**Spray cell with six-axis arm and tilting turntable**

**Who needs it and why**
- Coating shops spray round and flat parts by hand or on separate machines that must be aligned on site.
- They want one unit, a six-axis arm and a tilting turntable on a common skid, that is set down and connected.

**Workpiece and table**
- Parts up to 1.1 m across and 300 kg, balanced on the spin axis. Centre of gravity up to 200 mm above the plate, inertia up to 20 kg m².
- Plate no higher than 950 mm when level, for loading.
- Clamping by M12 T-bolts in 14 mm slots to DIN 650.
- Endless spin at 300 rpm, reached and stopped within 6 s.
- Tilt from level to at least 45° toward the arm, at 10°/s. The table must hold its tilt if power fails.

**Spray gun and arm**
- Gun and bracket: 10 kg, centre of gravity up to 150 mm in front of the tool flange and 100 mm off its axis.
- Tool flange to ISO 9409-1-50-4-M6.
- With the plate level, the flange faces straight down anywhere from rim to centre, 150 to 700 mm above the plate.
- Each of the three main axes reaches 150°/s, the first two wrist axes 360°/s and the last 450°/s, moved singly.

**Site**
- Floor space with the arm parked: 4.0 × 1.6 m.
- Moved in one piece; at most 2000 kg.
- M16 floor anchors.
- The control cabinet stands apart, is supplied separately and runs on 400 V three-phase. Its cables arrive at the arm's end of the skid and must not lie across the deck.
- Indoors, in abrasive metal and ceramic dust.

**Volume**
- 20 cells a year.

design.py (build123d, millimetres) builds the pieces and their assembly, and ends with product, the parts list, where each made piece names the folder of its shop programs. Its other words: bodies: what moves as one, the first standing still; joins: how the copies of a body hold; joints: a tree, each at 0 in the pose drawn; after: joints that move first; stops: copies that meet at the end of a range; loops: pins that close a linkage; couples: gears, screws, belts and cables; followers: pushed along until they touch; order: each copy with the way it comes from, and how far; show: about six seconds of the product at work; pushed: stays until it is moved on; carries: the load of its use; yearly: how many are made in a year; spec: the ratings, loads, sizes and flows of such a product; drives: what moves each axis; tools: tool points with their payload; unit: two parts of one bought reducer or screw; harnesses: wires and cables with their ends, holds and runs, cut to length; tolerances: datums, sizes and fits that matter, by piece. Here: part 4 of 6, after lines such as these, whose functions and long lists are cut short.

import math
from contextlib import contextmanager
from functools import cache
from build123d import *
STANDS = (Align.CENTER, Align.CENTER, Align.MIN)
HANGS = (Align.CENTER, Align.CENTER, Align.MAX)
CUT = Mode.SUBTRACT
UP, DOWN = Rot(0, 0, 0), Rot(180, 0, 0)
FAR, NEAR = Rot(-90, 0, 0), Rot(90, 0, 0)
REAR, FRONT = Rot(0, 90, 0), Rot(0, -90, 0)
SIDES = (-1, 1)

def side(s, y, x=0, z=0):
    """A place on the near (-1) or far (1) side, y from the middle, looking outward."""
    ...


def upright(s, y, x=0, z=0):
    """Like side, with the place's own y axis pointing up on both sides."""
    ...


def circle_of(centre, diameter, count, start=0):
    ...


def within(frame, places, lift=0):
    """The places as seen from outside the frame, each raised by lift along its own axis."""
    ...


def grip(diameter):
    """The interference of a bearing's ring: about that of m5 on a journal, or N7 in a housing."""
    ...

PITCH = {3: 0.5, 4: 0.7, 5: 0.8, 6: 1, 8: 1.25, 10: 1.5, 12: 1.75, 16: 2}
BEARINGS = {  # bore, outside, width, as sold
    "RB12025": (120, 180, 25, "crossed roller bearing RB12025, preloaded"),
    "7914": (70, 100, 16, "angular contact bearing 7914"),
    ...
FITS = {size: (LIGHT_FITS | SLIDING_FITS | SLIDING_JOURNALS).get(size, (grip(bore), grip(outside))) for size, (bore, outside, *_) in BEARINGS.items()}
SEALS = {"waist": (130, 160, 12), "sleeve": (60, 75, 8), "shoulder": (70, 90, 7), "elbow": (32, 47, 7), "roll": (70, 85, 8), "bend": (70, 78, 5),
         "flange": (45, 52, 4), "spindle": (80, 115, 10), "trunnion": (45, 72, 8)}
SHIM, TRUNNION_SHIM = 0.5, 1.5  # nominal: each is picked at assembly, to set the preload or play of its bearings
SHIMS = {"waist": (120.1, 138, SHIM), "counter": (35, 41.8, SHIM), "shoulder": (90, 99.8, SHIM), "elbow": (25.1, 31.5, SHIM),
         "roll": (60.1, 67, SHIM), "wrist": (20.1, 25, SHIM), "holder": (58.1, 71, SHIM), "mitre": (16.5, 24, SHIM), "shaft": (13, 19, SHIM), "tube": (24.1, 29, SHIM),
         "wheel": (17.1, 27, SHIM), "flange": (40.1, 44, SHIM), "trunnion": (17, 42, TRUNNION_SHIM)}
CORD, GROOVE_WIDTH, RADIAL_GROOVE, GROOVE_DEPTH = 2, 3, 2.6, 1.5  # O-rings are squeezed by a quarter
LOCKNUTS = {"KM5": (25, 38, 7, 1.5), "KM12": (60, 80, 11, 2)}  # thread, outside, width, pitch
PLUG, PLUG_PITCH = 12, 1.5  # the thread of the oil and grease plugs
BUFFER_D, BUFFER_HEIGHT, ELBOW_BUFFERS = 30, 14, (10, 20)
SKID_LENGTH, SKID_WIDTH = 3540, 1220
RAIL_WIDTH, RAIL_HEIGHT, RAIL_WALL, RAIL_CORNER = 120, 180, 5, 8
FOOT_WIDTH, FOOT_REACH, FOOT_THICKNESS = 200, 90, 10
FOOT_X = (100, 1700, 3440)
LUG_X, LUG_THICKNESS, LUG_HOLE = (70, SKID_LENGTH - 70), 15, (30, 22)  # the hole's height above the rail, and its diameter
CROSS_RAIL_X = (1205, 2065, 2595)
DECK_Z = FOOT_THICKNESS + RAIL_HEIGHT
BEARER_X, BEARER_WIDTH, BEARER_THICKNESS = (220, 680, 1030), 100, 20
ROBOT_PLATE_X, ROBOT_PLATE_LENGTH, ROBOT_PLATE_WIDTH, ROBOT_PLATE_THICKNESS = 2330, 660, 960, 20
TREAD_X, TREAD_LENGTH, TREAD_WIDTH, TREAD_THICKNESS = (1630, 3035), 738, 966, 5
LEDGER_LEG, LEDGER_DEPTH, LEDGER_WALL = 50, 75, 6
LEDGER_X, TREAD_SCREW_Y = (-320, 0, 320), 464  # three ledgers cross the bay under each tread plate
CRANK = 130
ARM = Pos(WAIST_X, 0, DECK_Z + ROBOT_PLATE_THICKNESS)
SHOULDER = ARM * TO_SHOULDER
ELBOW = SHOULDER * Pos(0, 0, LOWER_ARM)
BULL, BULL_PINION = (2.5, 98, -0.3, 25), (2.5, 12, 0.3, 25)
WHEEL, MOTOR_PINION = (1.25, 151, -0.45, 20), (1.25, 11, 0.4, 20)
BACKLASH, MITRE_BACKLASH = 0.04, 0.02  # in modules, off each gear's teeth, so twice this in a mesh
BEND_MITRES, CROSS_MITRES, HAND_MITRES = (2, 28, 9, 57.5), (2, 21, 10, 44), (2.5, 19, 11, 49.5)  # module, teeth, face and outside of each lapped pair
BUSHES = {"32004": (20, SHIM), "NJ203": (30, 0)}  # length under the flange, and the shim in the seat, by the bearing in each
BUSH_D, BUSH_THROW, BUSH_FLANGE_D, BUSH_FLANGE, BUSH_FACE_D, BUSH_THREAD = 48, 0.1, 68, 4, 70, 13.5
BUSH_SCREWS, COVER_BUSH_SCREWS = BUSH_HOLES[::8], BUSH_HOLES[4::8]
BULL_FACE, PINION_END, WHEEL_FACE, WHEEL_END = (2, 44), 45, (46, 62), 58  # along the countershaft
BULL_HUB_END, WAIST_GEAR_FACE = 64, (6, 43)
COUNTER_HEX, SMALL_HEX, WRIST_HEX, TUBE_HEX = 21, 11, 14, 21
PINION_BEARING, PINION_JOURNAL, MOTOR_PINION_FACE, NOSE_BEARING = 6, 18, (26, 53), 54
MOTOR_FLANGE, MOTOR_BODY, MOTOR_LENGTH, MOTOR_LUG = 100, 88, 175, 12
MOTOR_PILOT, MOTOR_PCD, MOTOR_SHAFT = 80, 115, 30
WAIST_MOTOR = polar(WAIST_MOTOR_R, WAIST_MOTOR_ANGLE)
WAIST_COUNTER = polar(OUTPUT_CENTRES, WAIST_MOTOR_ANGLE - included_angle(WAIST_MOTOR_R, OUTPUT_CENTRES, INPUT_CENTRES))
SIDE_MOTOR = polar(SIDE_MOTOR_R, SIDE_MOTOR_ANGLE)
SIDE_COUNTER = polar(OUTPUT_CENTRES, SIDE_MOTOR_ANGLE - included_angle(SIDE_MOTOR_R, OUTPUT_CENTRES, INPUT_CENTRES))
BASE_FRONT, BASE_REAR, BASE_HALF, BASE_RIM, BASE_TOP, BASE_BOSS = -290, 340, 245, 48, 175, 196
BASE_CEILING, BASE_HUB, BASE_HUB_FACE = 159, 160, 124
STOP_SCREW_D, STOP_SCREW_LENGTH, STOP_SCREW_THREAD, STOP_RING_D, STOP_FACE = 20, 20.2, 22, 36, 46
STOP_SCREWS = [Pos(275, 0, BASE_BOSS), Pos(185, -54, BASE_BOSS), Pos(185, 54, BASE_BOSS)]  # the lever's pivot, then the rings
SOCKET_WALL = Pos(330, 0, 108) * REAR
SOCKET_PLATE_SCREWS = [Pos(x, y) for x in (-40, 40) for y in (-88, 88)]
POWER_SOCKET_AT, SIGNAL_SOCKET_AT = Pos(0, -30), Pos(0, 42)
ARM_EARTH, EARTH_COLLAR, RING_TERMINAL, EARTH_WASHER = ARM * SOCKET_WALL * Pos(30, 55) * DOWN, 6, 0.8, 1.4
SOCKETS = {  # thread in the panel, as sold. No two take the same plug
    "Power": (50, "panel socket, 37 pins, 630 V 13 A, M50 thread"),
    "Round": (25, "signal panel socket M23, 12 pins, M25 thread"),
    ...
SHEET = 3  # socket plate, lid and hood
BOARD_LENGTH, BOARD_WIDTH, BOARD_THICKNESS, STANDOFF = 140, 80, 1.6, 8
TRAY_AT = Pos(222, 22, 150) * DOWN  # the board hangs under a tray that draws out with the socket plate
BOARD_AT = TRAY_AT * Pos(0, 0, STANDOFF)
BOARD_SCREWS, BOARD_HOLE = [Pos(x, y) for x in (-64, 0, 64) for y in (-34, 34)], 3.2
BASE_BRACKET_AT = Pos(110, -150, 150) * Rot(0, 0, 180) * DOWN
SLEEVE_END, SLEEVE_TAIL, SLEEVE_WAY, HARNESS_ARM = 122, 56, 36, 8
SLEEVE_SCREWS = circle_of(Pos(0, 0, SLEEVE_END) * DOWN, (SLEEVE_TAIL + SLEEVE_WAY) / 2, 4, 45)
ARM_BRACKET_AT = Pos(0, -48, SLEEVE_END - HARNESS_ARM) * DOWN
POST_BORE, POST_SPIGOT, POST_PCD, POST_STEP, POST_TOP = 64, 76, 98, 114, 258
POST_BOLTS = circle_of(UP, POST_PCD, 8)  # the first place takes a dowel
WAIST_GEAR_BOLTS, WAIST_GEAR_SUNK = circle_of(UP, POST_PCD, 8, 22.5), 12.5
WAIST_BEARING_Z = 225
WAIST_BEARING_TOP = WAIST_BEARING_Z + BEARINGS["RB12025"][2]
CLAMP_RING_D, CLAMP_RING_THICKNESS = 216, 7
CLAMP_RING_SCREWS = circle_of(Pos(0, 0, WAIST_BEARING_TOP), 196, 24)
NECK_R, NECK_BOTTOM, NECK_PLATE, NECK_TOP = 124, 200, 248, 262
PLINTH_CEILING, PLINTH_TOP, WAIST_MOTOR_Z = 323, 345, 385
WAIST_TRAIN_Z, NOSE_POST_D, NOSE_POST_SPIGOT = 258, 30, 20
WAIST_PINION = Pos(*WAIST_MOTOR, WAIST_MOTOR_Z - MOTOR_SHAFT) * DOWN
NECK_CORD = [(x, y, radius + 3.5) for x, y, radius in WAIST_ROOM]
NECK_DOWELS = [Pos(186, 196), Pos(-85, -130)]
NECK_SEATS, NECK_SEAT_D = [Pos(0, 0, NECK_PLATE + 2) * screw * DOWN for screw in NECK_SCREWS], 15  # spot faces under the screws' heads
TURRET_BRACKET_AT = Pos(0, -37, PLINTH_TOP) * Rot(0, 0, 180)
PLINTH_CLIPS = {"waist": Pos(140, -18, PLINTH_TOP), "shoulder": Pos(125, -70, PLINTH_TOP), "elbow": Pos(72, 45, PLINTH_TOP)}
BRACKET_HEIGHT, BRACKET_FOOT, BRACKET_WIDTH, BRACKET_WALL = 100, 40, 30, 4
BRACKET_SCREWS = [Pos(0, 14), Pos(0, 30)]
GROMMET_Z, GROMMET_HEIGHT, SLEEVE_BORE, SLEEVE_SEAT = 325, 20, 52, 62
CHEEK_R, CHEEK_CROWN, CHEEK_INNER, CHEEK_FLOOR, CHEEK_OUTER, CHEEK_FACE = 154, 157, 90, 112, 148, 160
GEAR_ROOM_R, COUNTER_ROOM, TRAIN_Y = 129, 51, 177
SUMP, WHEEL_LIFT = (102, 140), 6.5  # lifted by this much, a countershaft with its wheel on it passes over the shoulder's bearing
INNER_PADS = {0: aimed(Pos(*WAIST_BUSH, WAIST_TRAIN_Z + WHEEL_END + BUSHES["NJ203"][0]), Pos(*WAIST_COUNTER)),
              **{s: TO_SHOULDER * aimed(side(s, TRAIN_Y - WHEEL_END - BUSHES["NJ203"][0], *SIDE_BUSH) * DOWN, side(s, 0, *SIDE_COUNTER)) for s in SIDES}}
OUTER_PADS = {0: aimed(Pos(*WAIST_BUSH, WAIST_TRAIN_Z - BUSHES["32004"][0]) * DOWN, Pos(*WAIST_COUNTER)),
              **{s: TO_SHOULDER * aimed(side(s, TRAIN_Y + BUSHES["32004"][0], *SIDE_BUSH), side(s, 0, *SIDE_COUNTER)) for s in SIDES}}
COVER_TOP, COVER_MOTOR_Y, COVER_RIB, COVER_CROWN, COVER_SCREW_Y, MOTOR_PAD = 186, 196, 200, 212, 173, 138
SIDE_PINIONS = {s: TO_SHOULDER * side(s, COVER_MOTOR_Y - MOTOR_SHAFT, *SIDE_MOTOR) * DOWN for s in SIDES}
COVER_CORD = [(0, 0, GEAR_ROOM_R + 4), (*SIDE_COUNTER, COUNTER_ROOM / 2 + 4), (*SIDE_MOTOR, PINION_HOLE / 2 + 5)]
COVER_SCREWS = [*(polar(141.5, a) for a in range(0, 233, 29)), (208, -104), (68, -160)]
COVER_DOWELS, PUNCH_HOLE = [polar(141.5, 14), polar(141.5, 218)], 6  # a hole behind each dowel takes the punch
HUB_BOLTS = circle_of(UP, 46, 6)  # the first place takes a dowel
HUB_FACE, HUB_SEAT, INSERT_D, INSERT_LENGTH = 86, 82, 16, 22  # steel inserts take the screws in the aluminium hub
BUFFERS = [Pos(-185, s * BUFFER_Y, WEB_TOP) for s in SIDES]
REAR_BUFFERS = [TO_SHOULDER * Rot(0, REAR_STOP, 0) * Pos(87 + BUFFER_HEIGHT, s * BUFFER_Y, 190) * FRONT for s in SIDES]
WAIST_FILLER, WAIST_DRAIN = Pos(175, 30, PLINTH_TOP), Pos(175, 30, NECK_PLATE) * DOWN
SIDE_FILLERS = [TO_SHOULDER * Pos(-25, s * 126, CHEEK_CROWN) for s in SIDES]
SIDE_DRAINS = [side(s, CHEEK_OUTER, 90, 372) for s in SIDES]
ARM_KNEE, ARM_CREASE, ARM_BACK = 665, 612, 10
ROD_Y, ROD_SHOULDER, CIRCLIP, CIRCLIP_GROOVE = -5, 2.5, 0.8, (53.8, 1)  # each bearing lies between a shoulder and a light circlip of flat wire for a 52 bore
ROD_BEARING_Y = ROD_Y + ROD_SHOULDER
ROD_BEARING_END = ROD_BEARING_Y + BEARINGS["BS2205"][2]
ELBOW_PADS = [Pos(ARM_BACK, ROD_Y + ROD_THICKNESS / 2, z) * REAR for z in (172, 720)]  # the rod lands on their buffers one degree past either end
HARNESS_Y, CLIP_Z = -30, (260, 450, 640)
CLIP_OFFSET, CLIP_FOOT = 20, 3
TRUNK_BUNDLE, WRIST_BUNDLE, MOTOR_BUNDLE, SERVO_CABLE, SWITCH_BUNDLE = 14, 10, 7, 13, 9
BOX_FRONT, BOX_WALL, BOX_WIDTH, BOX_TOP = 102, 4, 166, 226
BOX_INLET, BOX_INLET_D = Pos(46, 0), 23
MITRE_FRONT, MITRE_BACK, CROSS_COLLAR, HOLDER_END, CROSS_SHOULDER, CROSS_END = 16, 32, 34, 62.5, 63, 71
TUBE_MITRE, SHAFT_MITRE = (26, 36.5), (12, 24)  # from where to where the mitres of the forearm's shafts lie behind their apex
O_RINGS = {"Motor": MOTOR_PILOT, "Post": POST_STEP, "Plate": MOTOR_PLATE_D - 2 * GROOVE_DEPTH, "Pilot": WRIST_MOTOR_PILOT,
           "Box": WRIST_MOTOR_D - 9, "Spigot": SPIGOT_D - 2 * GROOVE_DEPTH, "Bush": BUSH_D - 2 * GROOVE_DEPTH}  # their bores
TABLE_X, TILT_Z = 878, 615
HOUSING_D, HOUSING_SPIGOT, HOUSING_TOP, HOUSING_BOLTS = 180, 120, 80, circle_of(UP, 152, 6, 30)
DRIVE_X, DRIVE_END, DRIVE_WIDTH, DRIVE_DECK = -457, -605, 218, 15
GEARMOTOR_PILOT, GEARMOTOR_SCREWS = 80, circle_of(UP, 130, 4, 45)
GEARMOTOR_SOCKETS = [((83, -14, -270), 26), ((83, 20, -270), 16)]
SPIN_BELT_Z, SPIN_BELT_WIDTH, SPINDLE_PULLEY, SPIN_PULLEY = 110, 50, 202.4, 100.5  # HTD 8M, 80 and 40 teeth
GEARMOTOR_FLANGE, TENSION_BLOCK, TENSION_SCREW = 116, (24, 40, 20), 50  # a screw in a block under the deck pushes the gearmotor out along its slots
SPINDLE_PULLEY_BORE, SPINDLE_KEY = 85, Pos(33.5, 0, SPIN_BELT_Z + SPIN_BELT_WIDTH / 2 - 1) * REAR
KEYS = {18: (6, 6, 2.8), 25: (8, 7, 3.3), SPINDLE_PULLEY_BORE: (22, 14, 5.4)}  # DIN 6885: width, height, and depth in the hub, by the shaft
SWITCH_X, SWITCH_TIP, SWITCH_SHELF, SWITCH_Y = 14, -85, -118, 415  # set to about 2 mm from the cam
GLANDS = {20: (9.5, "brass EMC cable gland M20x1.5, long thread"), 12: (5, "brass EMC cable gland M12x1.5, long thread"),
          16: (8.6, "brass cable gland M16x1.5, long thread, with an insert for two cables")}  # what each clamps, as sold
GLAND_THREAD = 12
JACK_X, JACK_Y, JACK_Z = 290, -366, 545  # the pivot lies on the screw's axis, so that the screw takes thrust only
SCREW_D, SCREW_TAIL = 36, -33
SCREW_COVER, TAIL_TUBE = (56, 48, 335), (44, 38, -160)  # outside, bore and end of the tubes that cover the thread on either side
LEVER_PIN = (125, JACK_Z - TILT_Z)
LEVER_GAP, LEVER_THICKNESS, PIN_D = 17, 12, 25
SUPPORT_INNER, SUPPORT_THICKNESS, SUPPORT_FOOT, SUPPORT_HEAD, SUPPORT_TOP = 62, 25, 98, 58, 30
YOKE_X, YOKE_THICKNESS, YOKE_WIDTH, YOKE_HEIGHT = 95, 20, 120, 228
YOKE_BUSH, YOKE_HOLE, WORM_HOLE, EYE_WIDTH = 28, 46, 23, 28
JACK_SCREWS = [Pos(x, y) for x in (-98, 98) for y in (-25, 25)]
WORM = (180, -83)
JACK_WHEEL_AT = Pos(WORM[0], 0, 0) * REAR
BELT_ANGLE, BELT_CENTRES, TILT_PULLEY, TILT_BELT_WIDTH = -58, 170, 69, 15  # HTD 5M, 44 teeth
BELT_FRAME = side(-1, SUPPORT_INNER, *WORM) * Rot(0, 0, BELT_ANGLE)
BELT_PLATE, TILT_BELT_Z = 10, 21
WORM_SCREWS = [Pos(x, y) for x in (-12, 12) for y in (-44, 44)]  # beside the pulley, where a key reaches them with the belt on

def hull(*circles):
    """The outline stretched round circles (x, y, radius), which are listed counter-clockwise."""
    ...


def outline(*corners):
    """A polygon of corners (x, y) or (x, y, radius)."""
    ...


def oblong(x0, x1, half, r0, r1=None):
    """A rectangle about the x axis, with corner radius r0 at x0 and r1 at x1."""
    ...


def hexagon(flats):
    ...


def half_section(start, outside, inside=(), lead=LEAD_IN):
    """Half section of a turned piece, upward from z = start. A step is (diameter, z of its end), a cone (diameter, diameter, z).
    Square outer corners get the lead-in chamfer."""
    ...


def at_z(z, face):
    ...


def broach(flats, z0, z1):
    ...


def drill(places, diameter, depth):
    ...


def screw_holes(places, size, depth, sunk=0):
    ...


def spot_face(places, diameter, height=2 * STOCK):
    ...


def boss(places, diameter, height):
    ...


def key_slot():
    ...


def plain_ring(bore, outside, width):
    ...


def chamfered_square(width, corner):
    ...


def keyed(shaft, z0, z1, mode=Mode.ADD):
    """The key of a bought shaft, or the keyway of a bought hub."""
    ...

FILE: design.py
@cache
def make_spin_motor():
    with BuildPart() as case:
        revolve(half_section(-130, [(115, 0), (GEARMOTOR_PILOT, 4)]))
        extrude(chamfered_square(GEARMOTOR_FLANGE, 5), -20)
        extrude(at_z(-130, chamfered_square(130, 18)), -220)
        revolve(half_section(-330, [(35.1, -290.2), (71, -149.8), (35.1, 4)], lead=0), mode=CUT)
        drill(GEARMOTOR_SCREWS, 8, 18)
        for mouth, diameter in GEARMOTOR_SOCKETS:
            boss([Pos(mouth) * FRONT], diameter, 20)
            drill([Pos(mouth) * REAR], diameter - 5, 2)
    return case.part


@cache
def make_spin_rotor():
    shoulder = SPIN_BELT_Z - HOUSING_TOP - 2
    with BuildPart() as rotor:
        revolve(half_section(-328, [(35, -290), (70, -150), (35, shoulder), (25, shoulder + SPIN_BELT_WIDTH + 2)]))
        keyed(25, shoulder + 2, shoulder + SPIN_BELT_WIDTH)
    return rotor.part


def mitre_gear(pair, flats, hub, span, offset=0):
    """A straight mitre gear with its apex at the origin, and its hub from and to the span. offset, in pitches, turns the tooth that lies on the x axis."""
    (m, count, face, outside), root2, pitch_cone = pair, math.sqrt(2), math.pi / 4
    radius, base_cone = m * count / 2, math.asin(math.sin(pitch_cone) * math.cos(math.radians(20)))
    toe = 1 - face / (radius * root2)

    def on_cone(height, share=1):
        return share * (radius + m * height / root2), share * (radius - m * height / root2)

    def involute(cone):
        cone = max(cone, base_cone)
        return math.acos(math.cos(cone) / math.cos(base_cone)) / math.sin(base_cone) - math.acos(math.tan(base_cone) / math.tan(cone))

    def on_flank(height, share, s):
        r, z = on_cone(height, share)
        half = math.pi / 2 / count + MITRE_BACKLASH / count + involute(math.atan2(r, z)) - involute(pitch_cone)
        ray = Vector(r * math.cos(half), s * r * math.sin(half), z)
        return ray * ((r + z) / (ray.X + z))

    def space(share):
        flanks = [[on_flank(height, share, s) for height in (-1.25, -0.9, -0.6, -0.3, 0, 0.35, 0.7, 1.25)] for s in SIDES]
        return Wire([*map(Edge.make_spline, flanks), *(Edge.make_line(flanks[0][k], flanks[1][k]) for k in (0, -1))])

    (front, back), tips = span, [on_cone(1, toe), on_cone(1)]
    dish, heel = max(front, on_cone(-2, toe)[1]), min(back, on_cone(-2.5)[1])
    rim = [(hub / 2, front), (hub / 2, dish), (2 * toe * radius - dish, dish), *tips, (2 * radius - heel, heel), (hub / 2, heel), (hub / 2, back)]
    with BuildPart() as gear:
        revolve(Plane.XZ * outline((0, front), *dict.fromkeys(rim), (0, back)))
        Cylinder(outside / 2, back, align=STANDS, mode=Mode.INTERSECT)
        with PolarLocations(0, count, 360 * (offset + 0.5) / count):
            add(Solid.make_loft([space(toe - 0.03), space(1.03)], ruled=True), mode=CUT)
        broach(flats, 0, back)
    return gear.part


@cache
def make_tube_mitre():
    return mitre_gear(BEND_MITRES, TUBE_HEX, 29, TUBE_MITRE)


@cache
def make_bend_mitre():
    return mitre_gear(BEND_MITRES, WRIST_HEX, 21, (MITRE_FRONT, MITRE_BACK), 0.5)


@cache
def make_shaft_mitre():
    return mitre_gear(CROSS_MITRES, SMALL_HEX, 19, SHAFT_MITRE)


@cache
def make_cross_mitre():
    return mitre_gear(CROSS_MITRES, WRIST_HEX, 20.5, (14, MITRE_BACK), 0.25)


@cache
def make_hand_mitre():
    return mitre_gear(HAND_MITRES, WRIST_HEX, 22, (MITRE_FRONT - SHIM, MITRE_BACK - SHIM))


@cache
def make_flange_mitre():
    return mitre_gear(HAND_MITRES, WRIST_HEX, 22, (MITRE_FRONT - SHIM, MITRE_BACK - SHIM), 0.25)


@cache
def make_jack_housing():
    foot = Pos(YOKE_X + YOKE_THICKNESS, 0, 0) * REAR
    with BuildPart() as housing:
        boss([foot], 118, 135)
        fillet(housing.edges().sort_by(Axis.X)[-1], 6)
        extrude(foot * oblong(-YOKE_HEIGHT / 2, YOKE_HEIGHT / 2, YOKE_WIDTH / 2, 3), 22)
        boss([side(-1, -SUPPORT_INNER, *WORM)], 72, 2 * SUPPORT_INNER)
        boss([BELT_FRAME * DOWN], 104, 15)
        start, (cover_d, cover_bore, cover_end), (tail_d, tail_bore, tail_end) = foot.position.X, SCREW_COVER, TAIL_TUBE
        boss([foot], cover_d, cover_end - start)
        boss([foot * DOWN], tail_d, start - tail_end)
        spot_face([foot], SCREW_D + 0.1, cover_end - start)
        spot_face([foot * Pos(0, 0, 135)], cover_bore, cover_end - start - 142)  # as far as the wiper
        spot_face([foot * DOWN], tail_bore, start - tail_end - 4)
        spot_face(within(foot, JACK_SCREWS), 12, 22)
        drill([BELT_FRAME], 22.1, 112)
        drill([BELT_FRAME * Pos(0, 0, -29.8)], 57, 64.4)
        spot_face([JACK_WHEEL_AT * Pos(0, 0, -15.1)], 109, 30.2)
        drill(within(BELT_FRAME, WORM_SCREWS), 6, 13)
    return housing.part


@cache
def make_jack_screw():
    eye = TABLE_X + LEVER_PIN[0] - JACK_X
    with BuildPart() as screw:
        boss([Pos(SCREW_TAIL, 0, 0) * REAR], SCREW_D, eye - SCREW_TAIL - 140)
        boss([Pos(eye - 140, 0, 0) * REAR], EYE_WIDTH - 1, 125)
        boss([side(-1, -EYE_WIDTH / 2, eye)], 56, EYE_WIDTH)
        drill([side(-1, LEVER_GAP, eye)], PIN_D, 2 * LEVER_GAP)
    return screw.part


@cache
def make_jack_wheel():
    """The worm wheel, which is the screw's nut."""
    with BuildPart() as wheel:
        revolve(half_section(-15, [(108.8, 15)], [(SCREW_D + 0.1, 15)]))
    return wheel.part


@cache
def make_jack_worm():
    with BuildPart() as worm:
        revolve(half_section(-110, [(22, -94), (56, -30), (22, TILT_BELT_Z - 2), (18, 40)]))
        keyed(18, TILT_BELT_Z, 38)
    return worm.part


def pulley(diameter, bore, belt):
    """A flanged timing pulley, whose belt lies on z = 0."""
    with BuildPart() as wheel:
        revolve(half_section(-2, [(diameter + 8, -0.3), (diameter, belt + 0.3), (diameter + 8, belt + 1)], [(bore - grip(bore), belt + 1)], lead=0))
        keyed(bore, -2, belt + 1, CUT)
    return wheel.part


@cache
def make_tilt_pulley():
    return pulley(TILT_PULLEY, 18, TILT_BELT_WIDTH)


@cache
def make_spin_pulley():
    return pulley(SPIN_PULLEY, 25, SPIN_BELT_WIDTH)


@cache
def make_spindle_pulley():
    return pulley(SPINDLE_PULLEY, SPINDLE_PULLEY_BORE, SPIN_BELT_WIDTH)


@cache
def make_spindle_key():
    with BuildPart() as key:
        extrude(key_slot(), KEYS[SPINDLE_PULLEY_BORE][1])
    return key.part


def belt(first, second, centres, width):
    with BuildPart() as loop:
        extrude(hull((0, 0, first / 2 + 2.5), (centres, 0, second / 2 + 2.5)), width)
        extrude(hull((0, 0, first / 2), (centres, 0, second / 2)), width, mode=CUT)
    return loop.part


@cache
def make_tilt_belt():
    return belt(TILT_PULLEY, TILT_PULLEY, BELT_CENTRES, TILT_BELT_WIDTH)


@cache
def make_spin_belt():
    return belt(SPINDLE_PULLEY, SPIN_PULLEY, DRIVE_X, SPIN_BELT_WIDTH)


@cache
def make_limit_switch():
    with BuildPart() as switch:
        revolve(half_section(-62, [(10, -50), (12, 0)]))
        extrude(at_z(SWITCH_SHELF - SWITCH_TIP, hexagon(17)), 4)
    return switch.part


@cache
def make_panel_socket(thread):
    """A round socket that a nut holds in a panel; the panel's face is at z = 0."""
    with BuildPart() as socket:
        revolve(half_section(-16, [(thread, 0), (thread + 7, 4), (thread - 2, 22)]))
        drill([Pos(0, 0, 22)], thread - 6, 14)
    return socket.part


@cache
def make_earth_stud():
    with BuildPart() as stud:
        revolve(half_section(0, [(12, EARTH_COLLAR), (6, EARTH_COLLAR + 9)]))
    return stud.part


@cache
def hexagon_nut(thread, flats, height):
    with BuildPart() as nut:
        extrude(hexagon(flats), height)
        Hole(thread / 2)
    return nut.part


def make_socket_nut(thread):
    return hexagon_nut(thread, thread + 6, 5)


def make_earth_nut():
    return hexagon_nut(6, 10, 5.2)


def make_tension_nut():
    return hexagon_nut(10, 16, 8.4)


def make_tension_screw():
    with BuildPart() as screw:
        Cylinder(5, TENSION_SCREW, align=HANGS)
        chamfer(screw.edges().sort_by(Axis.Z)[0], 0.6)
        extrude(hexagon(16), 6.4)
    return screw.part


@cache
def make_cable_gland(thread):
    """As tightened on its cable; the panel's face is at z = 0."""
    with BuildPart() as gland:
        revolve(half_section(-GLAND_THREAD, [(thread, 18), (thread + 2, thread - 2, 23)], lead=0))
        extrude(hexagon(thread + 3), 4)
        extrude(at_z(7, hexagon(thread + 3)), 11)
        Hole(GLANDS[thread][0] / 2)
    return gland.part


@cache
def make_cable_clip(bundle):
    centre = Pos(-7, CLIP_OFFSET, bundle / 2 + CLIP_FOOT) * REAR
    with BuildPart() as clip:
        extrude(outline((-7, -7, 6), (7, -7, 6), (7, CLIP_OFFSET), (-7, CLIP_OFFSET)), CLIP_FOOT)
        boss([centre], bundle + 5, 14)
        spot_face([centre], bundle, 14)
        screw_holes([Pos(0, 0, CLIP_FOOT)], 6, CLIP_FOOT)
    return clip.part


def make_waist_grommet():
    return plain_ring(TRUNK_BUNDLE, SLEEVE_BORE + 2, GROMMET_HEIGHT)  # at its free size


def make_box_grommet():
    with BuildPart() as grommet:
        revolve(half_section(-2, [(BOX_INLET_D + 2.5, 0), (BOX_INLET_D + 0.6, BOX_WALL), (BOX_INLET_D + 2.5, BOX_WALL + 2)], [(WRIST_BUNDLE, BOX_WALL + 2)]))
    return grommet.part


# ================================================================ the list of pieces
S235, S355, C45, ALLOY, GEAR_STEEL = "mild steel S235", "structural steel S355", "steel C45", "alloy steel 42CrMo4", "case-hardening steel 16MnCr5"
IRON, CAST_ALUMINIUM, ALUMINIUM, SHEET_ALUMINIUM, DC01 = "cast iron", "aluminium A356", "aluminium 6061-T6", "aluminium 5052-H32", "steel DC01"
ORANGE, BLUE, GREY, TREAD_GREY = "#f5821a paint", "#1747ab paint", "#8b989e paint", "#727a6e paint"
MADE = {
    (S235, GREY): ["Long rail", "End rail", "Rear rail", "Cross rail", "Foot tab", "Lifting lug", "Bearer", "Ledger", "Robot plate"],
    (S235, TREAD_GREY): ["Tread plate", "Rear tread plate"],
    (S235, BLUE): ["Table bed", "Beam web", "Beam lid", "Side bar", "Near cheek", "Far cheek", "Trunnion cap", "Switch bracket", "Terminal box", "Terminal rim",
                   "Cradle slab", "Cradle end", "Tilt lever", "Drive deck", "Tension block", "Jack support", "Yoke plate", "Yoke ear", "Belt plate"],
    (DC01, BLUE): ["Belt cover", "Hood front", "Hood side", "Guard band", "Guard face", "Guard lug", "Terminal lid"],
    (SHEET_ALUMINIUM, BLUE): ["Hood door"],
    (C45, BLUE): ["Spindle housing", "Spindle cap", "Stop post", "Jack pin"],
    (ALUMINIUM, "aluminium"): ["Faceplate", "Motor plate", "Harness bracket"],
    (SHEET_ALUMINIUM, "aluminium"): ["Rating plate"],
    (C45, "steel"): ["Trunnion", "Lever pin", "Pin keeper", "Clamp ring", "Cable sleeve", "Hollow trunnion", "Bevel holder", "Pinion carrier", "Nose post"],
    (ALLOY, "steel"): ["Spindle", "Waist post", "Rod pin", "Tail pin", "Bend tube", "Inner shaft", "Cross shaft", "Flange shaft"],
    (GEAR_STEEL, "steel"): ["Waist gear", "Shoulder gear", "Countershaft", "Counter wheel", "Motor pinion", "Roll wheel", "Bend wheel", "Flange wheel",
                            "Roll pinion", "Bend pinion", "Flange pinion", "Cheek pinion", "Cheek wheel", "Bend gear"],
    (IRON, ORANGE): ["Arm base", "Neck", "Turret", "Near gear cover", "Far gear cover", "Wrist fork"],
    (CAST_ALUMINIUM, ORANGE): ["Lower arm", "Elbow housing", "Gear case"],
    (ALUMINIUM, ORANGE): ["Connection box", "Wrist cover"],
    (SHEET_ALUMINIUM, ORANGE): ["Box lid"],
    (DC01, ORANGE): ["Socket plate", "Board tray"],
    (S355, ORANGE): ["Parallel rod", "Forearm", "Stop lever", "Harness arm"],
    (C45, ORANGE): ["Crank", "Elbow pin", "Tail sleeve", "Tilting body", "Nose ring", "Tool flange", "Outer bush", "Inner bush"],
    ("rubber NBR", "black rubber"): ["Cover gasket", "Lid gasket", "Terminal gasket"],
    ("acetal (POM)", "black plastic"): ["Base floor"],
    ("FR4", "green"): ["Measuring board"],
}
SCREW_FINISH = {**dict.fromkeys([(3, 16), (4, 10), (5, 16), (6, 16), (6, 40), (8, 25), (10, 25)], ORANGE), (16, 40): "zinc steel", (16, 45): ORANGE, (4, 12): BLUE, (5, 12): BLUE, (3, 8): "steel", (8, 16): "steel", (10, 12): "brass"}
PIECES = {name: {"folder": name.lower().replace(" ", "_"), "material": material, "finish": finish} for (material, finish), names in MADE.items() for name in names}


def point(place, *local):
    return [round(v, 3) for v in (place * Pos(*local or (0, 0, 0))).position]


def way(place, *local):
    """A direction of a place, its own z axis unless another is given."""
    return [round(v, 6) + 0.0 for v in (place * Pos(*local or (0, 0, 1))).position - place.position]


def threads(places, size, depth, pitch=None, male=False):
    return [{"male": male, "d": size, "pitch": pitch or PITCH[size], "from": point(p), "to": point(p, 0, 0, -depth)} for p in places]


def bought(name, sold_as, finish, grams=None, **more):
    PIECES[name] = {"bought": sold_as, "finish": finish, **({"grams": grams} if grams else {}), **more}


MAIN_SERVO = "AC servo motor 400 V 2.5 kW, 8 N m, 24 N m peak, 3000 rpm, with 24 V brake, resolver, and oil-tight shaft with a hexagon socket"
WRIST_SERVO = "AC servo motor 400 V 400 W, 1.27 N m, 6000 rpm, with flanged 12:1 planetary head, 24 V brake, resolver, and shaft with a hexagon socket"
TILT_SERVO = "AC servo motor 400 V 1.5 kW, 5 N m, 3000 rpm, with 24 V brake and resolver"
SPIN_SERVO = "AC servo motor 400 V 3.8 kW, 12 N m, 3000 rpm, with 5:1 planetary head, 24 V brake and resolver"
SCREW_JACK = "screw jack 35 kN: worm gearbox 12:1 with travelling lead screw Tr36x6, plain beyond its stroke, rod eye, cover tube with wiper, and closed tail tube"
bought("Main motor", MAIN_SERVO, ORANGE, 6500)
bought("Main rotor", MAIN_SERVO, "steel", 1850)
bought("Wrist motor", WRIST_SERVO, ORANGE, 2100)
bought("Wrist rotor", WRIST_SERVO, "steel", 750)
bought("Tilt motor", TILT_SERVO, BLUE, 5400)
bought("Tilt rotor", TILT_SERVO, "steel", 1600)
bought("Spin motor", SPIN_SERVO, "black paint", 15000, threads=threads(GEARMOTOR_SCREWS, 8, 18))
bought("Spin rotor", SPIN_SERVO, "steel", 6000)
bought("Jack housing", SCREW_JACK, BLUE, 12350,
       threads=threads(within(Pos(YOKE_X + YOKE_THICKNESS, 0, 0) * FRONT, JACK_SCREWS), 12, 22) + threads(within(BELT_FRAME, WORM_SCREWS), 6, 13))
bought("Jack screw", SCREW_JACK, "steel", 5600)
bought("Jack wheel", SCREW_JACK, "bronze", 2100)
bought("Jack worm", SCREW_JACK, "steel", 1400)
bought("Tilt pulley", "timing pulley HTD 44-5M-15, keyed, with set screw", "aluminium", 170)
bought("Spin pulley", "timing pulley HTD 40-8M-50, keyed, with set screw", "steel", 3100)
bought("Spindle pulley", "timing pulley HTD 80-8M-50, keyed, with set screw", "steel", 11000)
bought("Tilt belt", "timing belt HTD 560-5M-15", "black rubber", material="rubber")
bought("Spin belt", "high-power timing belt HTD 1400-8M-50, aramid cord", "black rubber", material="rubber")
bought("Spindle key", "parallel key DIN 6885 A 22x14x50", "steel")
bought("Tension nut", "ISO4032 M10", "steel")
bought("Tension screw", f"ISO4017 M10x{TENSION_SCREW}", "steel")
for pair, (module, count, face, _) in ((("Tube", "Bend"), BEND_MITRES), (("Shaft", "Cross"), CROSS_MITRES), (("Hand", "Flange"), HAND_MITRES)):
    for mitre in pair:  # their supplier bores them to order
        bought(f"{mitre} mitre", f"case-hardened mitre gear m{module} z{count}, face {face}, lapped with its mate, hexagon bore, {mitre.lower()} side", "steel")
bought("Shaft bush", "wrapped PTFE-bronze bush 15x17x10", "bronze")
bought("Thrust washer", "PTFE-bronze thrust washer 16x30x1.5", "bronze")
bought("End washer", "wide washer 5.3x25x1.5", "steel")
bought("Yoke bush", "flanged PTFE-bronze bush 25x28x21.5", "bronze")
bought("Bore circlip", "light single-turn circlip of flat spring wire 3.2x0.8, for a 52 bore", "blackened steel", flexible=True)
bought("Needle bearing", "closed-end drawn cup needle bearing BK1210", "steel")
bought("Nose bearing", "closed-end drawn cup needle bearing BK1012", "steel")
bought("Pinion bearing", "drawn cup needle bearing HK1812", "steel")
bought("Earth stud", "steel earthing weld stud M6 with collar", "steel", material="steel", threads=threads([Pos(0, 0, EARTH_COLLAR) * DOWN], 6, 9, male=True))
bought("Earth washer", "toothed lock washer DIN 6798 A 6.4", "steel")
bought("Earth nut", "ISO4032 M6", "steel")
bought("Oil plug", "taper plug DIN 906 M12x1.5, coated with sealant", ORANGE, threads=threads([UP], PLUG, 10, PLUG_PITCH, male=True))
bought("Bed washer", "ISO7089 M16", "zinc steel")
bought("Base washer", "hardened washer EN 14399-6 16, 17x30x4", ORANGE)
bought("Thread insert", "key-locking steel thread insert M12, M16x1.5 outside, 22 long", "steel",
       threads=threads([UP], INSERT_D, INSERT_LENGTH, 1.5, male=True) + threads([UP], 12, INSERT_LENGTH))
bought("Shoulder screw", "shoulder screw ISO 7379 20x20, M16", "blackened steel", threads=threads([UP], 16, STOP_SCREW_THREAD, male=True))
bought("Grease nipple", "grease nipple DIN 71412 A M6", "zinc steel", threads=threads([UP], 6, 5, male=True))
bought("Friction washer", "diamond-coated steel friction washer 69x0.2", "steel")
bought("Retaining ring", "spiral retaining ring 25, for a DIN 471 groove", "blackened steel")
bought("Clinch nut", "CLINCH M5", "steel")
bought("Standoff", f"STANDOFF M3x{STANDOFF}", "steel")
for ring, bore in O_RINGS.items():
    bought(f"{ring} O-ring", f"ORING {bore}x{CORD}", "black rubber")
for ring, circles in (("Neck", NECK_CORD), ("Cover", COVER_CORD)):
    bought(f"{ring} O-ring", f"O-ring {hull(*circles).outer_wire().length / math.pi - CORD:.0f}x{CORD} NBR", "black rubber", material="rubber NBR")
for height in (BUFFER_HEIGHT, *ELBOW_BUFFERS):
    bought(f"Buffer {height}", f"polyurethane buffer {BUFFER_D}x{height} with M8 stud", "black rubber", 11 + height, threads=threads([UP], 8, 11, male=True))
bought("Buffer ring", "polyurethane hollow spring 36x20x20", "black rubber", 17)
bought("Limit switch", "inductive proximity switch M12x1, 4 mm range, 24 V PNP, with lock nut and M12 plug", "steel", 30, threads=threads([UP], 12, 50, 1, male=True))
bought("Waist grommet", f"split clamping grommet {SLEEVE_BORE}x{TRUNK_BUNDLE}", "black rubber", material="rubber NBR")
bought("Box grommet", f"split clamping grommet {BOX_INLET_D}x{WRIST_BUNDLE}", "black rubber", material="rubber NBR")
for socket, (thread, sold_as) in SOCKETS.items():
    bought(f"{socket} socket", sold_as, "steel", 3 * thread, threads=threads([UP], thread, 16, 1.5, male=True))
for thread, (_, sold_as) in GLANDS.items():
    bought(f"Cable gland M{thread}", sold_as, "steel", 2 * thread, threads=threads([UP], thread, GLAND_THREAD, 1.5, male=True))
for thread in [*(thread for thread, _ in SOCKETS.values()), *GLANDS]:
    bought(f"Socket nut M{thread}", f"lock nut M{thread}x1.5", "steel", threads=threads([DOWN], thread, 5, 1.5))
for nut, (thread, _, width, pitch) in LOCKNUTS.items():
    bought(f"Locknut {nut}", f"bearing locknut {nut}", "steel", threads=threads([DOWN], thread, width, pitch))

# ================================================================ assembly, in its order
PLACES, BODIES, JOINS, ORDER = {}, {"frame": []}, [], [[]]
ABOVE, BELOW, BEHIND, AHEAD = [0, 0, 1], [0, 0, -1], [1, 0, 0], [-1, 0, 0]


def copy_of(piece, body, place, *joins):
    """Adds a copy; each join is (other copy, kind)."""
    PLACES.setdefault(piece, []).append(place)
    name = f"{piece}-{len(PLACES[piece])}"
    BODIES.setdefault(body, []).append(name)
    JOINS.extend([name, *join] for join in joins)
    return name


def step(copies, source=None, travel=250):
    """source: the direction that the copies come from, or a list of straight moves from their place outward."""
    move = {} if source is None else {"path": source} if isinstance(source[0], list) else {"from": source, "travel": travel}
    ORDER[-1].append({"put": copies, **move})


def put(piece, body, place, source=None, *joins, travel=250):
    name = copy_of(piece, body, place, *joins)
    step([name], source, travel)
    return name


def wound(piece, body, place):
    ORDER[-1].append({"put": [copy_of(piece, body, place)], "in_place": "wound"})


@contextmanager
def group(name, source, travel=600):
    ORDER.append([])
    yield
    steps = ORDER.pop()
    ORDER[-1].append({"group": name, "steps": steps})
    step([f"@{name}"], source, travel)


def screws(size, length, body, places, path=None):
    """Cap screws of class 12.9, set with medium threadlocker."""
    piece = f"Cap screw M{size}x{length}"
    bought(piece, f"ISO4762 M{size}x{length}", SCREW_FINISH.get((size, length), "blackened steel"))
    for direction in dict.fromkeys(tuple(way(p)) for p in places):
        step([copy_of(piece, body, p) for p in places if tuple(way(p)) == direction], path or list(direction))


def dowels(size, length, body, places, into):
    """Dowels pressed half their length into a face."""
    piece = f"Dowel {size}x{length}"
    bought(piece, f"ISO2338 {size}x{length}", "steel")
    step([copy_of(piece, body, p * Pos(0, 0, -length / 2), (into, "press")) for p in places], way(places[0]))


def screwed_in(piece, body, places):
    for place in places:
        put(piece, body, place, way(place))


def bush(kind, axis, pad, source, holes=BUSH_SCREWS):
    """An eccentric bush with its O-ring slides over its bearing from outside. Its screws are set in sealant."""
    inside = way(pad, 0, 0, -1)
    with group(f"{axis} {kind.lower()} bush", source, travel=250):
        put(f"{kind} bush", "turret", pad)
        put("Bush O-ring", "turret", pad * Pos(0, 0, -RADIAL_GROOVE / 2), inside)
        if kind == "Outer":
            shim("counter", "turret", pad * Pos(BUSH_THROW, 0, BEARINGS["32004"][2] - BUSHES["32004"][0]), inside)  # stuck in with grease
    screws(5, 16, "turret", within(pad, holes, BUSH_FLANGE), source)


def countershaft(axis, place, source):
    """The wheel and the roller bearing beside it are pressed on at the bench; all go in, and come out, as one."""
    body = f"{axis} countershaft"
    with group(body, source):
        shaft = put("Countershaft", body, place)
        put("Counter wheel", body, place, way(place), (shaft, "press"))
        shim("wheel", body, place * Pos(0, 0, WHEEL_END - SHIM), way(place))
        bearing("NJ203", place * Pos(0, 0, WHEEL_END), way(place), (body, shaft), ("turret", None))
    return shaft


def counter_bearing(axis, place, shaft):
    """The taper bearing can't pass the bull gear. It is pressed on once both are in mesh and before either bush goes in,
    against an anvil on the countershaft's other end."""
    bearing("32004", place * DOWN, way(place * DOWN), (f"{axis} countershaft", shaft), ("turret", None))


def bearing(size, place, source, shaft, housing):
    """shaft and housing: the body and the copy that each ring sits on."""
    rings = []
    for ring, (body, copy), fit in zip(("Inner", "Outer"), (shaft, housing), FITS[size]):
        bought(f"{ring} ring {size}", BEARINGS[size][3], "steel")
        rings.append(copy_of(f"{ring} ring {size}", body, place, *[(copy, "press")] * (fit > 0)))
    step(rings, source)


def lip_seal(where, body, place, source, housing):
    bought(f"Lip seal {where}", "shaft seal DIN 3760 {}x{}x{}".format(*SEALS[where]), "black rubber", material="rubber FKM")
    put(f"Lip seal {where}", body, place, source, (housing, "press"))


def shim(where, body, place, source):
    bought(f"Shim {where}", "steel shim ring {:.0f}x{:.0f}x{}, in graded thicknesses".format(*SHIMS[where]), "steel")
    put(f"Shim {where}", body, place, source)


def washers(piece, body, places, thickness, path=None):
    """Lays washers, and returns the places of their screws."""
    step([copy_of(piece, body, place) for place in places], path or way(places[0]))
    return within(UP, places, thickness)


def pinned(piece, body, place, groove, path):
    put(piece, body, place, path)
    wound("Retaining ring", body, place * Pos(0, 0, groove))

def nutted(piece, thread, place, wall):
    put(piece, "frame", place, way(place), travel=100)
    put(f"Socket nut M{thread}", "frame", place * Pos(0, 0, -wall) * DOWN, [[-30 * v for v in way(place)], [0, 0, 200]] if wall == RAIL_WALL else way(place, 0, 0, -1))


def panel_socket(kind, place, wall=SHEET):
    nutted(f"{kind} socket", SOCKETS[kind][0], place, wall)


def earth_stud(place, host):
    put("Earth stud", "frame", place, way(place), (host, "weld"))
    put("Earth washer", "frame", place * Pos(0, 0, EARTH_COLLAR + RING_TERMINAL), way(place))
    put("Earth nut", "frame", place * Pos(0, 0, EARTH_COLLAR + RING_TERMINAL + EARTH_WASHER), way(place))


def cable_clip(bundle, body, place, path=None):
    """Screws a clip on, and returns its hold for the harness."""
    bought(f"Cable clip {bundle}", f"cushioned P-clip {bundle} mm", "black plastic", 8)
    clip = put(f"Cable clip {bundle}", body, place, path or way(place))
    screws(6, 12, body, [place * Pos(0, 0, CLIP_FOOT)])
    return {"by": clip, "at": point(place, 0, CLIP_OFFSET, bundle / 2 + CLIP_FOOT), "along": way(place, 1, 0, 0)}


def next_copy(piece):
    return f"{piece}-{len(PLACES.get(piece, [])) + 1}"


def meshed(driven, at, driven_turn, pinion, pinion_at):
    """The turn that puts a pinion's teeth into those of the wheel beside it."""
    line = math.degrees(math.atan2(pinion_at[1] - at[1], pinion_at[0] - at[0]))
    return line + 180 + 180 / pinion[1] - (driven_turn - line) * driven[1] / pinion[1]


def gear_train(frame, counter, motor):
    """Places of the countershaft and of the motor's rotor, for a bull gear at frame."""
    counter_turn = meshed(BULL, (0, 0), 0, BULL_PINION, counter)
    rotor_turn = meshed(WHEEL, counter, counter_turn, MOTOR_PINION, motor)
    return frame * Pos(*counter) * Rot(0, 0, counter_turn), frame * Pos(*motor) * Rot(0, 0, rotor_turn)


def main_motor(axis, case, rotor):
    put("Motor pinion", f"{axis} pinion", rotor * Pos(0, 0, -MOTOR_SHAFT) * DOWN, way(case))
    put("Motor O-ring", "turret", case * Pos(0, 0, -GROOVE_DEPTH / 2), way(case))
    step([copy_of("Main motor", "turret", case), copy_of("Main rotor", f"{axis} rotor", rotor)], way(case))
    screws(8, 25, "turret", circle_of(case * Pos(0, 0, MOTOR_LUG), MOTOR_PCD, 4, 45))


def build_skid():
    middle, rail_y = FOOT_THICKNESS + RAIL_HEIGHT / 2, (SKID_WIDTH - RAIL_WIDTH) / 2
    near = put("Long rail", "frame", Pos(SKID_LENGTH / 2, -rail_y, middle))
    across = [put(rail, "frame", Pos(x, 0, middle) * Rot(0, 0, turn), ABOVE, (near, "weld"))
              for rail, x, turn in (("End rail", RAIL_WIDTH / 2, -90), ("Rear rail", SKID_LENGTH - RAIL_WIDTH / 2, 90))]
    across += [put("Cross rail", "frame", Pos(x, 0, middle) * Rot(0, 0, 90), ABOVE, (near, "weld")) for x in CROSS_RAIL_X]
    far = put("Long rail", "frame", Pos(SKID_LENGTH / 2, rail_y, middle) * Rot(0, 0, 180), [0, 1, 0], *((rail, "weld") for rail in across))
    for s, rail in zip(SIDES, (near, far)):
        for x in FOOT_X:
            put("Foot tab", "frame", Pos(x, s * SKID_WIDTH / 2) * Rot(0, 0, 90 * s), [0, s, 0], (rail, "weld"))
        for x in LUG_X:
            put("Lifting lug", "frame", upright(s, SKID_WIDTH / 2, x, DECK_Z), [0, s, 0], (rail, "weld"))
    for x in (middle + dx for middle in TREAD_X for dx in LEDGER_X):
        put("Ledger", "frame", Pos(x - LEDGER_LEG / 2, 0, DECK_Z) * Rot(0, 0, 90) * DOWN, ABOVE, (near, "weld"), (far, "weld"))
    for x in BEARER_X:
        put("Bearer", "frame", Pos(x, 0), ABOVE, (near, "weld"), (far, "weld"))
    put("Robot plate", "frame", Pos(ROBOT_PLATE_X, 0, DECK_Z + ROBOT_PLATE_THICKNESS), ABOVE, *((rail, "weld") for rail in across[3:]))


WAIST_TRAIN = gear_train(ARM * Pos(0, 0, WAIST_TRAIN_Z), WAIST_COUNTER, WAIST_MOTOR)
WAIST_MOTOR_AT = ARM * Pos(*WAIST_MOTOR, WAIST_MOTOR_Z)
SIDE_GEAR = {s: SHOULDER * side(-s, -TRAIN_Y) for s in SIDES}
SIDE_TRAIN = {s: gear_train(SIDE_GEAR[s], (SIDE_COUNTER[0], s * SIDE_COUNTER[1]), (SIDE_MOTOR[0], s * SIDE_MOTOR[1])) for s in SIDES}
SIDE_MOTOR_AT = {s: SHOULDER * side(s, COVER_MOTOR_Y, *SIDE_MOTOR) * Rot(0, 0, 45 * s) for s in SIDES}
HOLDS = {}


def build_waist():
    counter, rotor = WAIST_TRAIN
    neck = put("Neck", "turret", ARM)
    lip_seal("waist", "turret", ARM * Pos(0, 0, WAIST_BEARING_Z - 16), ABOVE, neck)
    bearing("RB12025", ARM * Pos(0, 0, WAIST_BEARING_Z), ABOVE, ("frame", "Waist post-1"), ("turret", neck))
    put("Clamp ring", "turret", ARM, ABOVE)
    screws(6, 20, "turret", within(ARM, CLAMP_RING_SCREWS, CLAMP_RING_THICKNESS))
    post = put("Waist post", "frame", ARM, BELOW)
    dowels(12, 30, "frame", [ARM * Pos(0, 0, POST_TOP) * WAIST_GEAR_BOLTS[0]], post)
    nose_post = put("Nose post", "turret", ARM * Pos(*WAIST_MOTOR), ABOVE, (neck, "press"))
    put("Nose bearing", "turret", ARM * WAIST_PINION * Pos(0, 0, NOSE_BEARING), ABOVE, (nose_post, "press"))
    shim("waist", "frame", ARM * Pos(0, 0, WAIST_BEARING_TOP), ABOVE)
    put("Post O-ring", "frame", ARM * Pos(0, 0, POST_TOP - GROOVE_DEPTH / 2), ABOVE)
    put("Waist gear", "frame", ARM, ABOVE)
    gear_top = ARM * Pos(0, 0, WAIST_TRAIN_Z + WAIST_GEAR_FACE[1])
    screws(12, 50, "frame", within(gear_top, WAIST_GEAR_BOLTS[1:], -WAIST_GEAR_SUNK))  # heads bedded in sealant
    lip_seal("sleeve", "frame", gear_top * Pos(0, 0, -SEALS["sleeve"][2]), ABOVE, "Waist gear-1")
    shaft = countershaft("waist", counter, ABOVE)
    counter_bearing("waist", counter, shaft)
    bush("Outer", "waist", ARM * OUTER_PADS[0], BELOW)
    dowels(8, 20, "turret", within(ARM, NECK_DOWELS, NECK_TOP), neck)
    put("Neck O-ring", "turret", ARM * Pos(0, 0, NECK_TOP - GROOVE_DEPTH / 2), ABOVE)
    with group("turret", ABOVE):
        turret = put("Turret", "turret", ARM)
        put("Pinion bearing", "turret", ARM * WAIST_PINION * Pos(0, 0, PINION_BEARING), BELOW, (turret, "press"))
    screws(8, 30, "turret", within(ARM, NECK_SEATS))
    bush("Inner", "waist", ARM * INNER_PADS[0], ABOVE)
    sleeve = put("Cable sleeve", "turret", ARM, ABOVE, (turret, "press"))
    put("Waist grommet", "turret", ARM * Pos(0, 0, GROMMET_Z), ABOVE, (sleeve, "press"))
    put("Harness bracket", "turret", ARM * TURRET_BRACKET_AT, ABOVE)
    screws(6, 12, "turret", within(ARM * TURRET_BRACKET_AT, BRACKET_SCREWS, BRACKET_WALL))
    for axis, place in PLINTH_CLIPS.items():
        HOLDS[f"{axis} clip"] = cable_clip(MOTOR_BUNDLE, "turret", ARM * place, [[0, 0, 60], [0, -place.position.Y, 0], [0, 0, 200]])
    screwed_in(f"Buffer {BUFFER_HEIGHT}", "turret", within(ARM, BUFFERS + REAR_BUFFERS))
    screwed_in("Oil plug", "turret", within(ARM, [WAIST_FILLER, WAIST_DRAIN, *SIDE_FILLERS, *SIDE_DRAINS]))
    main_motor("waist", WAIST_MOTOR_AT, rotor * Pos(0, 0, WAIST_MOTOR_Z - WAIST_TRAIN_Z))
    dowels(12, 30, "frame", [ARM * Pos(0, 0, BASE_BOSS) * POST_BOLTS[0] * DOWN], post)
    with group("base", BELOW):
        put("Arm base", "frame", ARM)
        put("Stop lever", "stop lever", ARM * STOP_SCREWS[0], ABOVE)
        washers("Buffer ring", "frame", within(ARM, STOP_SCREWS[1:]), 0)
        screwed_in("Shoulder screw", "frame", within(ARM, STOP_SCREWS))
    screws(12, 55, "frame", [ARM * Pos(0, 0, BASE_HUB) * bolt * DOWN for bolt in POST_BOLTS[1:]])


def build_base_electrics():
    put("Harness bracket", "frame", ARM * BASE_BRACKET_AT, BELOW)
    screws(6, 12, "frame", within(ARM * BASE_BRACKET_AT, BRACKET_SCREWS, BRACKET_WALL))
    put("Harness arm", "turret", ARM, BELOW)
    screws(5, 16, "turret", within(ARM, SLEEVE_SCREWS, HARNESS_ARM))
    put("Harness bracket", "turret", ARM * ARM_BRACKET_AT, BELOW)
    screws(6, 12, "turret", within(ARM * ARM_BRACKET_AT, BRACKET_SCREWS, BRACKET_WALL))
    face = ARM * SOCKET_WALL * Pos(0, 0, SHEET)
    with group("socket plate", BEHIND):
        plate = put("Socket plate", "frame", ARM * SOCKET_WALL)
        tray = put("Board tray", "frame", ARM * TRAY_AT, AHEAD, (plate, "weld"))
        earth_stud(ARM_EARTH, plate)
        step([copy_of("Standoff", "frame", place, (tray, "press")) for place in within(ARM * TRAY_AT, BOARD_SCREWS)], ABOVE)
        panel_socket("Power", face * POWER_SOCKET_AT)
        panel_socket("Round", face * SIGNAL_SOCKET_AT)
        put("Measuring board", "frame", ARM * BOARD_AT, BELOW)
        screws(3, 8, "frame", within(ARM * BOARD_AT, BOARD_SCREWS, BOARD_THICKNESS))
    screws(5, 10, "frame", within(face, SOCKET_PLATE_SCREWS))


def build_lower_arm():
    arm = put("Lower arm", "lower arm", SHOULDER)
    screwed_in("Thread insert", "lower arm", within(SHOULDER * side(-1, HUB_SEAT - 1), HUB_BOLTS[1:]))
    for height, pad in zip(ELBOW_BUFFERS, ELBOW_PADS):
        screwed_in(f"Buffer {height}", "lower arm", [SHOULDER * pad])
    crank = put("Crank", "crank", SHOULDER * FAR, [[0, -35, 0], [300, 0, 0]])
    bearing("61818", SHOULDER * side(1, HUB_FACE - 2) * DOWN, [0, 1, 0], ("crank", crank), ("lower arm", arm))
    for k, z in enumerate(CLIP_Z):
        HOLDS[f"arm{k + 1}"] = cable_clip(WRIST_BUNDLE, "lower arm", SHOULDER * Pos(ARM_BACK, HARNESS_Y - CLIP_OFFSET, z) * REAR)
    with group("rod", BEHIND):
        rod = put("Parallel rod", "rod", SHOULDER * side(1, ROD_Y, CRANK) * Rot(0, 0, -90))
        for frame, body, pin in ((SHOULDER, "crank", "Rod pin-1"), (ELBOW, "upper arm", "Tail pin-1")):
            bearing("BS2205", frame * side(1, ROD_BEARING_Y, CRANK), [0, 1, 0], (body, pin), ("rod", rod))
            put("Bore circlip", "rod", frame * side(1, ROD_BEARING_END, CRANK), [0, 1, 0], (rod, "snap"))
    put("Rod pin", "crank", SHOULDER * side(1, 0, CRANK), [0, 1, 0], (crank, "press"))
    put("Locknut KM5", "crank", SHOULDER * side(1, ROD_BEARING_Y, CRANK) * DOWN, [[0, -12, 0], [200, 0, 0]])


def build_cheek(s, axis, output):
    """The gear train of one side: the near one drives the lower arm, the far one the crank."""
    outside, inside, frame, (counter, rotor) = [0, s, 0], [0, -s, 0], SIDE_GEAR[s], SIDE_TRAIN[s]
    cover, gear = ("Near" if s < 0 else "Far") + " gear cover", next_copy("Shoulder gear")
    lip_seal("shoulder", "turret", SHOULDER * side(s, CHEEK_INNER), outside, "Turret-1")
    bearing("7914", frame * Pos(0, 0, BULL_HUB_END), outside, (output, gear), ("turret", "Turret-1"))
    for needles, z in (("Nose bearing", NOSE_BEARING), ("Pinion bearing", PINION_BEARING)):
        put(needles, "turret", ARM * SIDE_PINIONS[s] * Pos(0, 0, z), outside, ("Turret-1", "press"))
    dowels(12, 30, output, [SHOULDER * side(s, HUB_SEAT) * HUB_BOLTS[0]], f"{output.capitalize()}-1")
    put("Friction washer", output, SHOULDER * side(s, HUB_SEAT), outside)  # with it, five screws at 55 kN carry 3100 N m
    shaft = countershaft(axis, counter, [[0, s * WHEEL_LIFT, 0], [-SIDE_COUNTER[0], 0, -SIDE_COUNTER[1]], [0, s * 150, 0]])
    put("Shoulder gear", output, frame, outside)
    screws(12, 140, output, within(SHOULDER * side(s, TRAIN_Y + BEARINGS["7914"][2]), HUB_BOLTS[1:]))  # heads on the hardened face, bedded in sealant
    counter_bearing(axis, counter, shaft)
    bush("Inner", axis, ARM * INNER_PADS[s], [[0, -s * 100, 0], [400, 0, 0]])
    dowels(8, 20, "turret", [SHOULDER * side(s, CHEEK_FACE, *dowel) for dowel in COVER_DOWELS], "Turret-1")
    with group(cover, outside):
        lid = put(cover, "turret", SHOULDER * side(s, 0))
        shim("shoulder", "turret", frame * Pos(0, 0, -BEARINGS["7914"][2]) * DOWN, inside)
        bearing("7914", frame * DOWN, inside, (output, gear), ("turret", lid))
        put("Cover O-ring", "turret", SHOULDER * Pos(0, s * (CHEEK_FACE + GROOVE_DEPTH / 2), 0) * NEAR, inside)
    screws(8, 25, "turret", [SHOULDER * side(s, COVER_SCREW_Y, *screw) for screw in COVER_SCREWS])
    bush("Outer", axis, ARM * OUTER_PADS[s], outside, COVER_BUSH_SCREWS)
    main_motor(axis, SIDE_MOTOR_AT[s], rotor * Pos(0, 0, TRAIN_Y - COVER_MOTOR_Y) * DOWN)
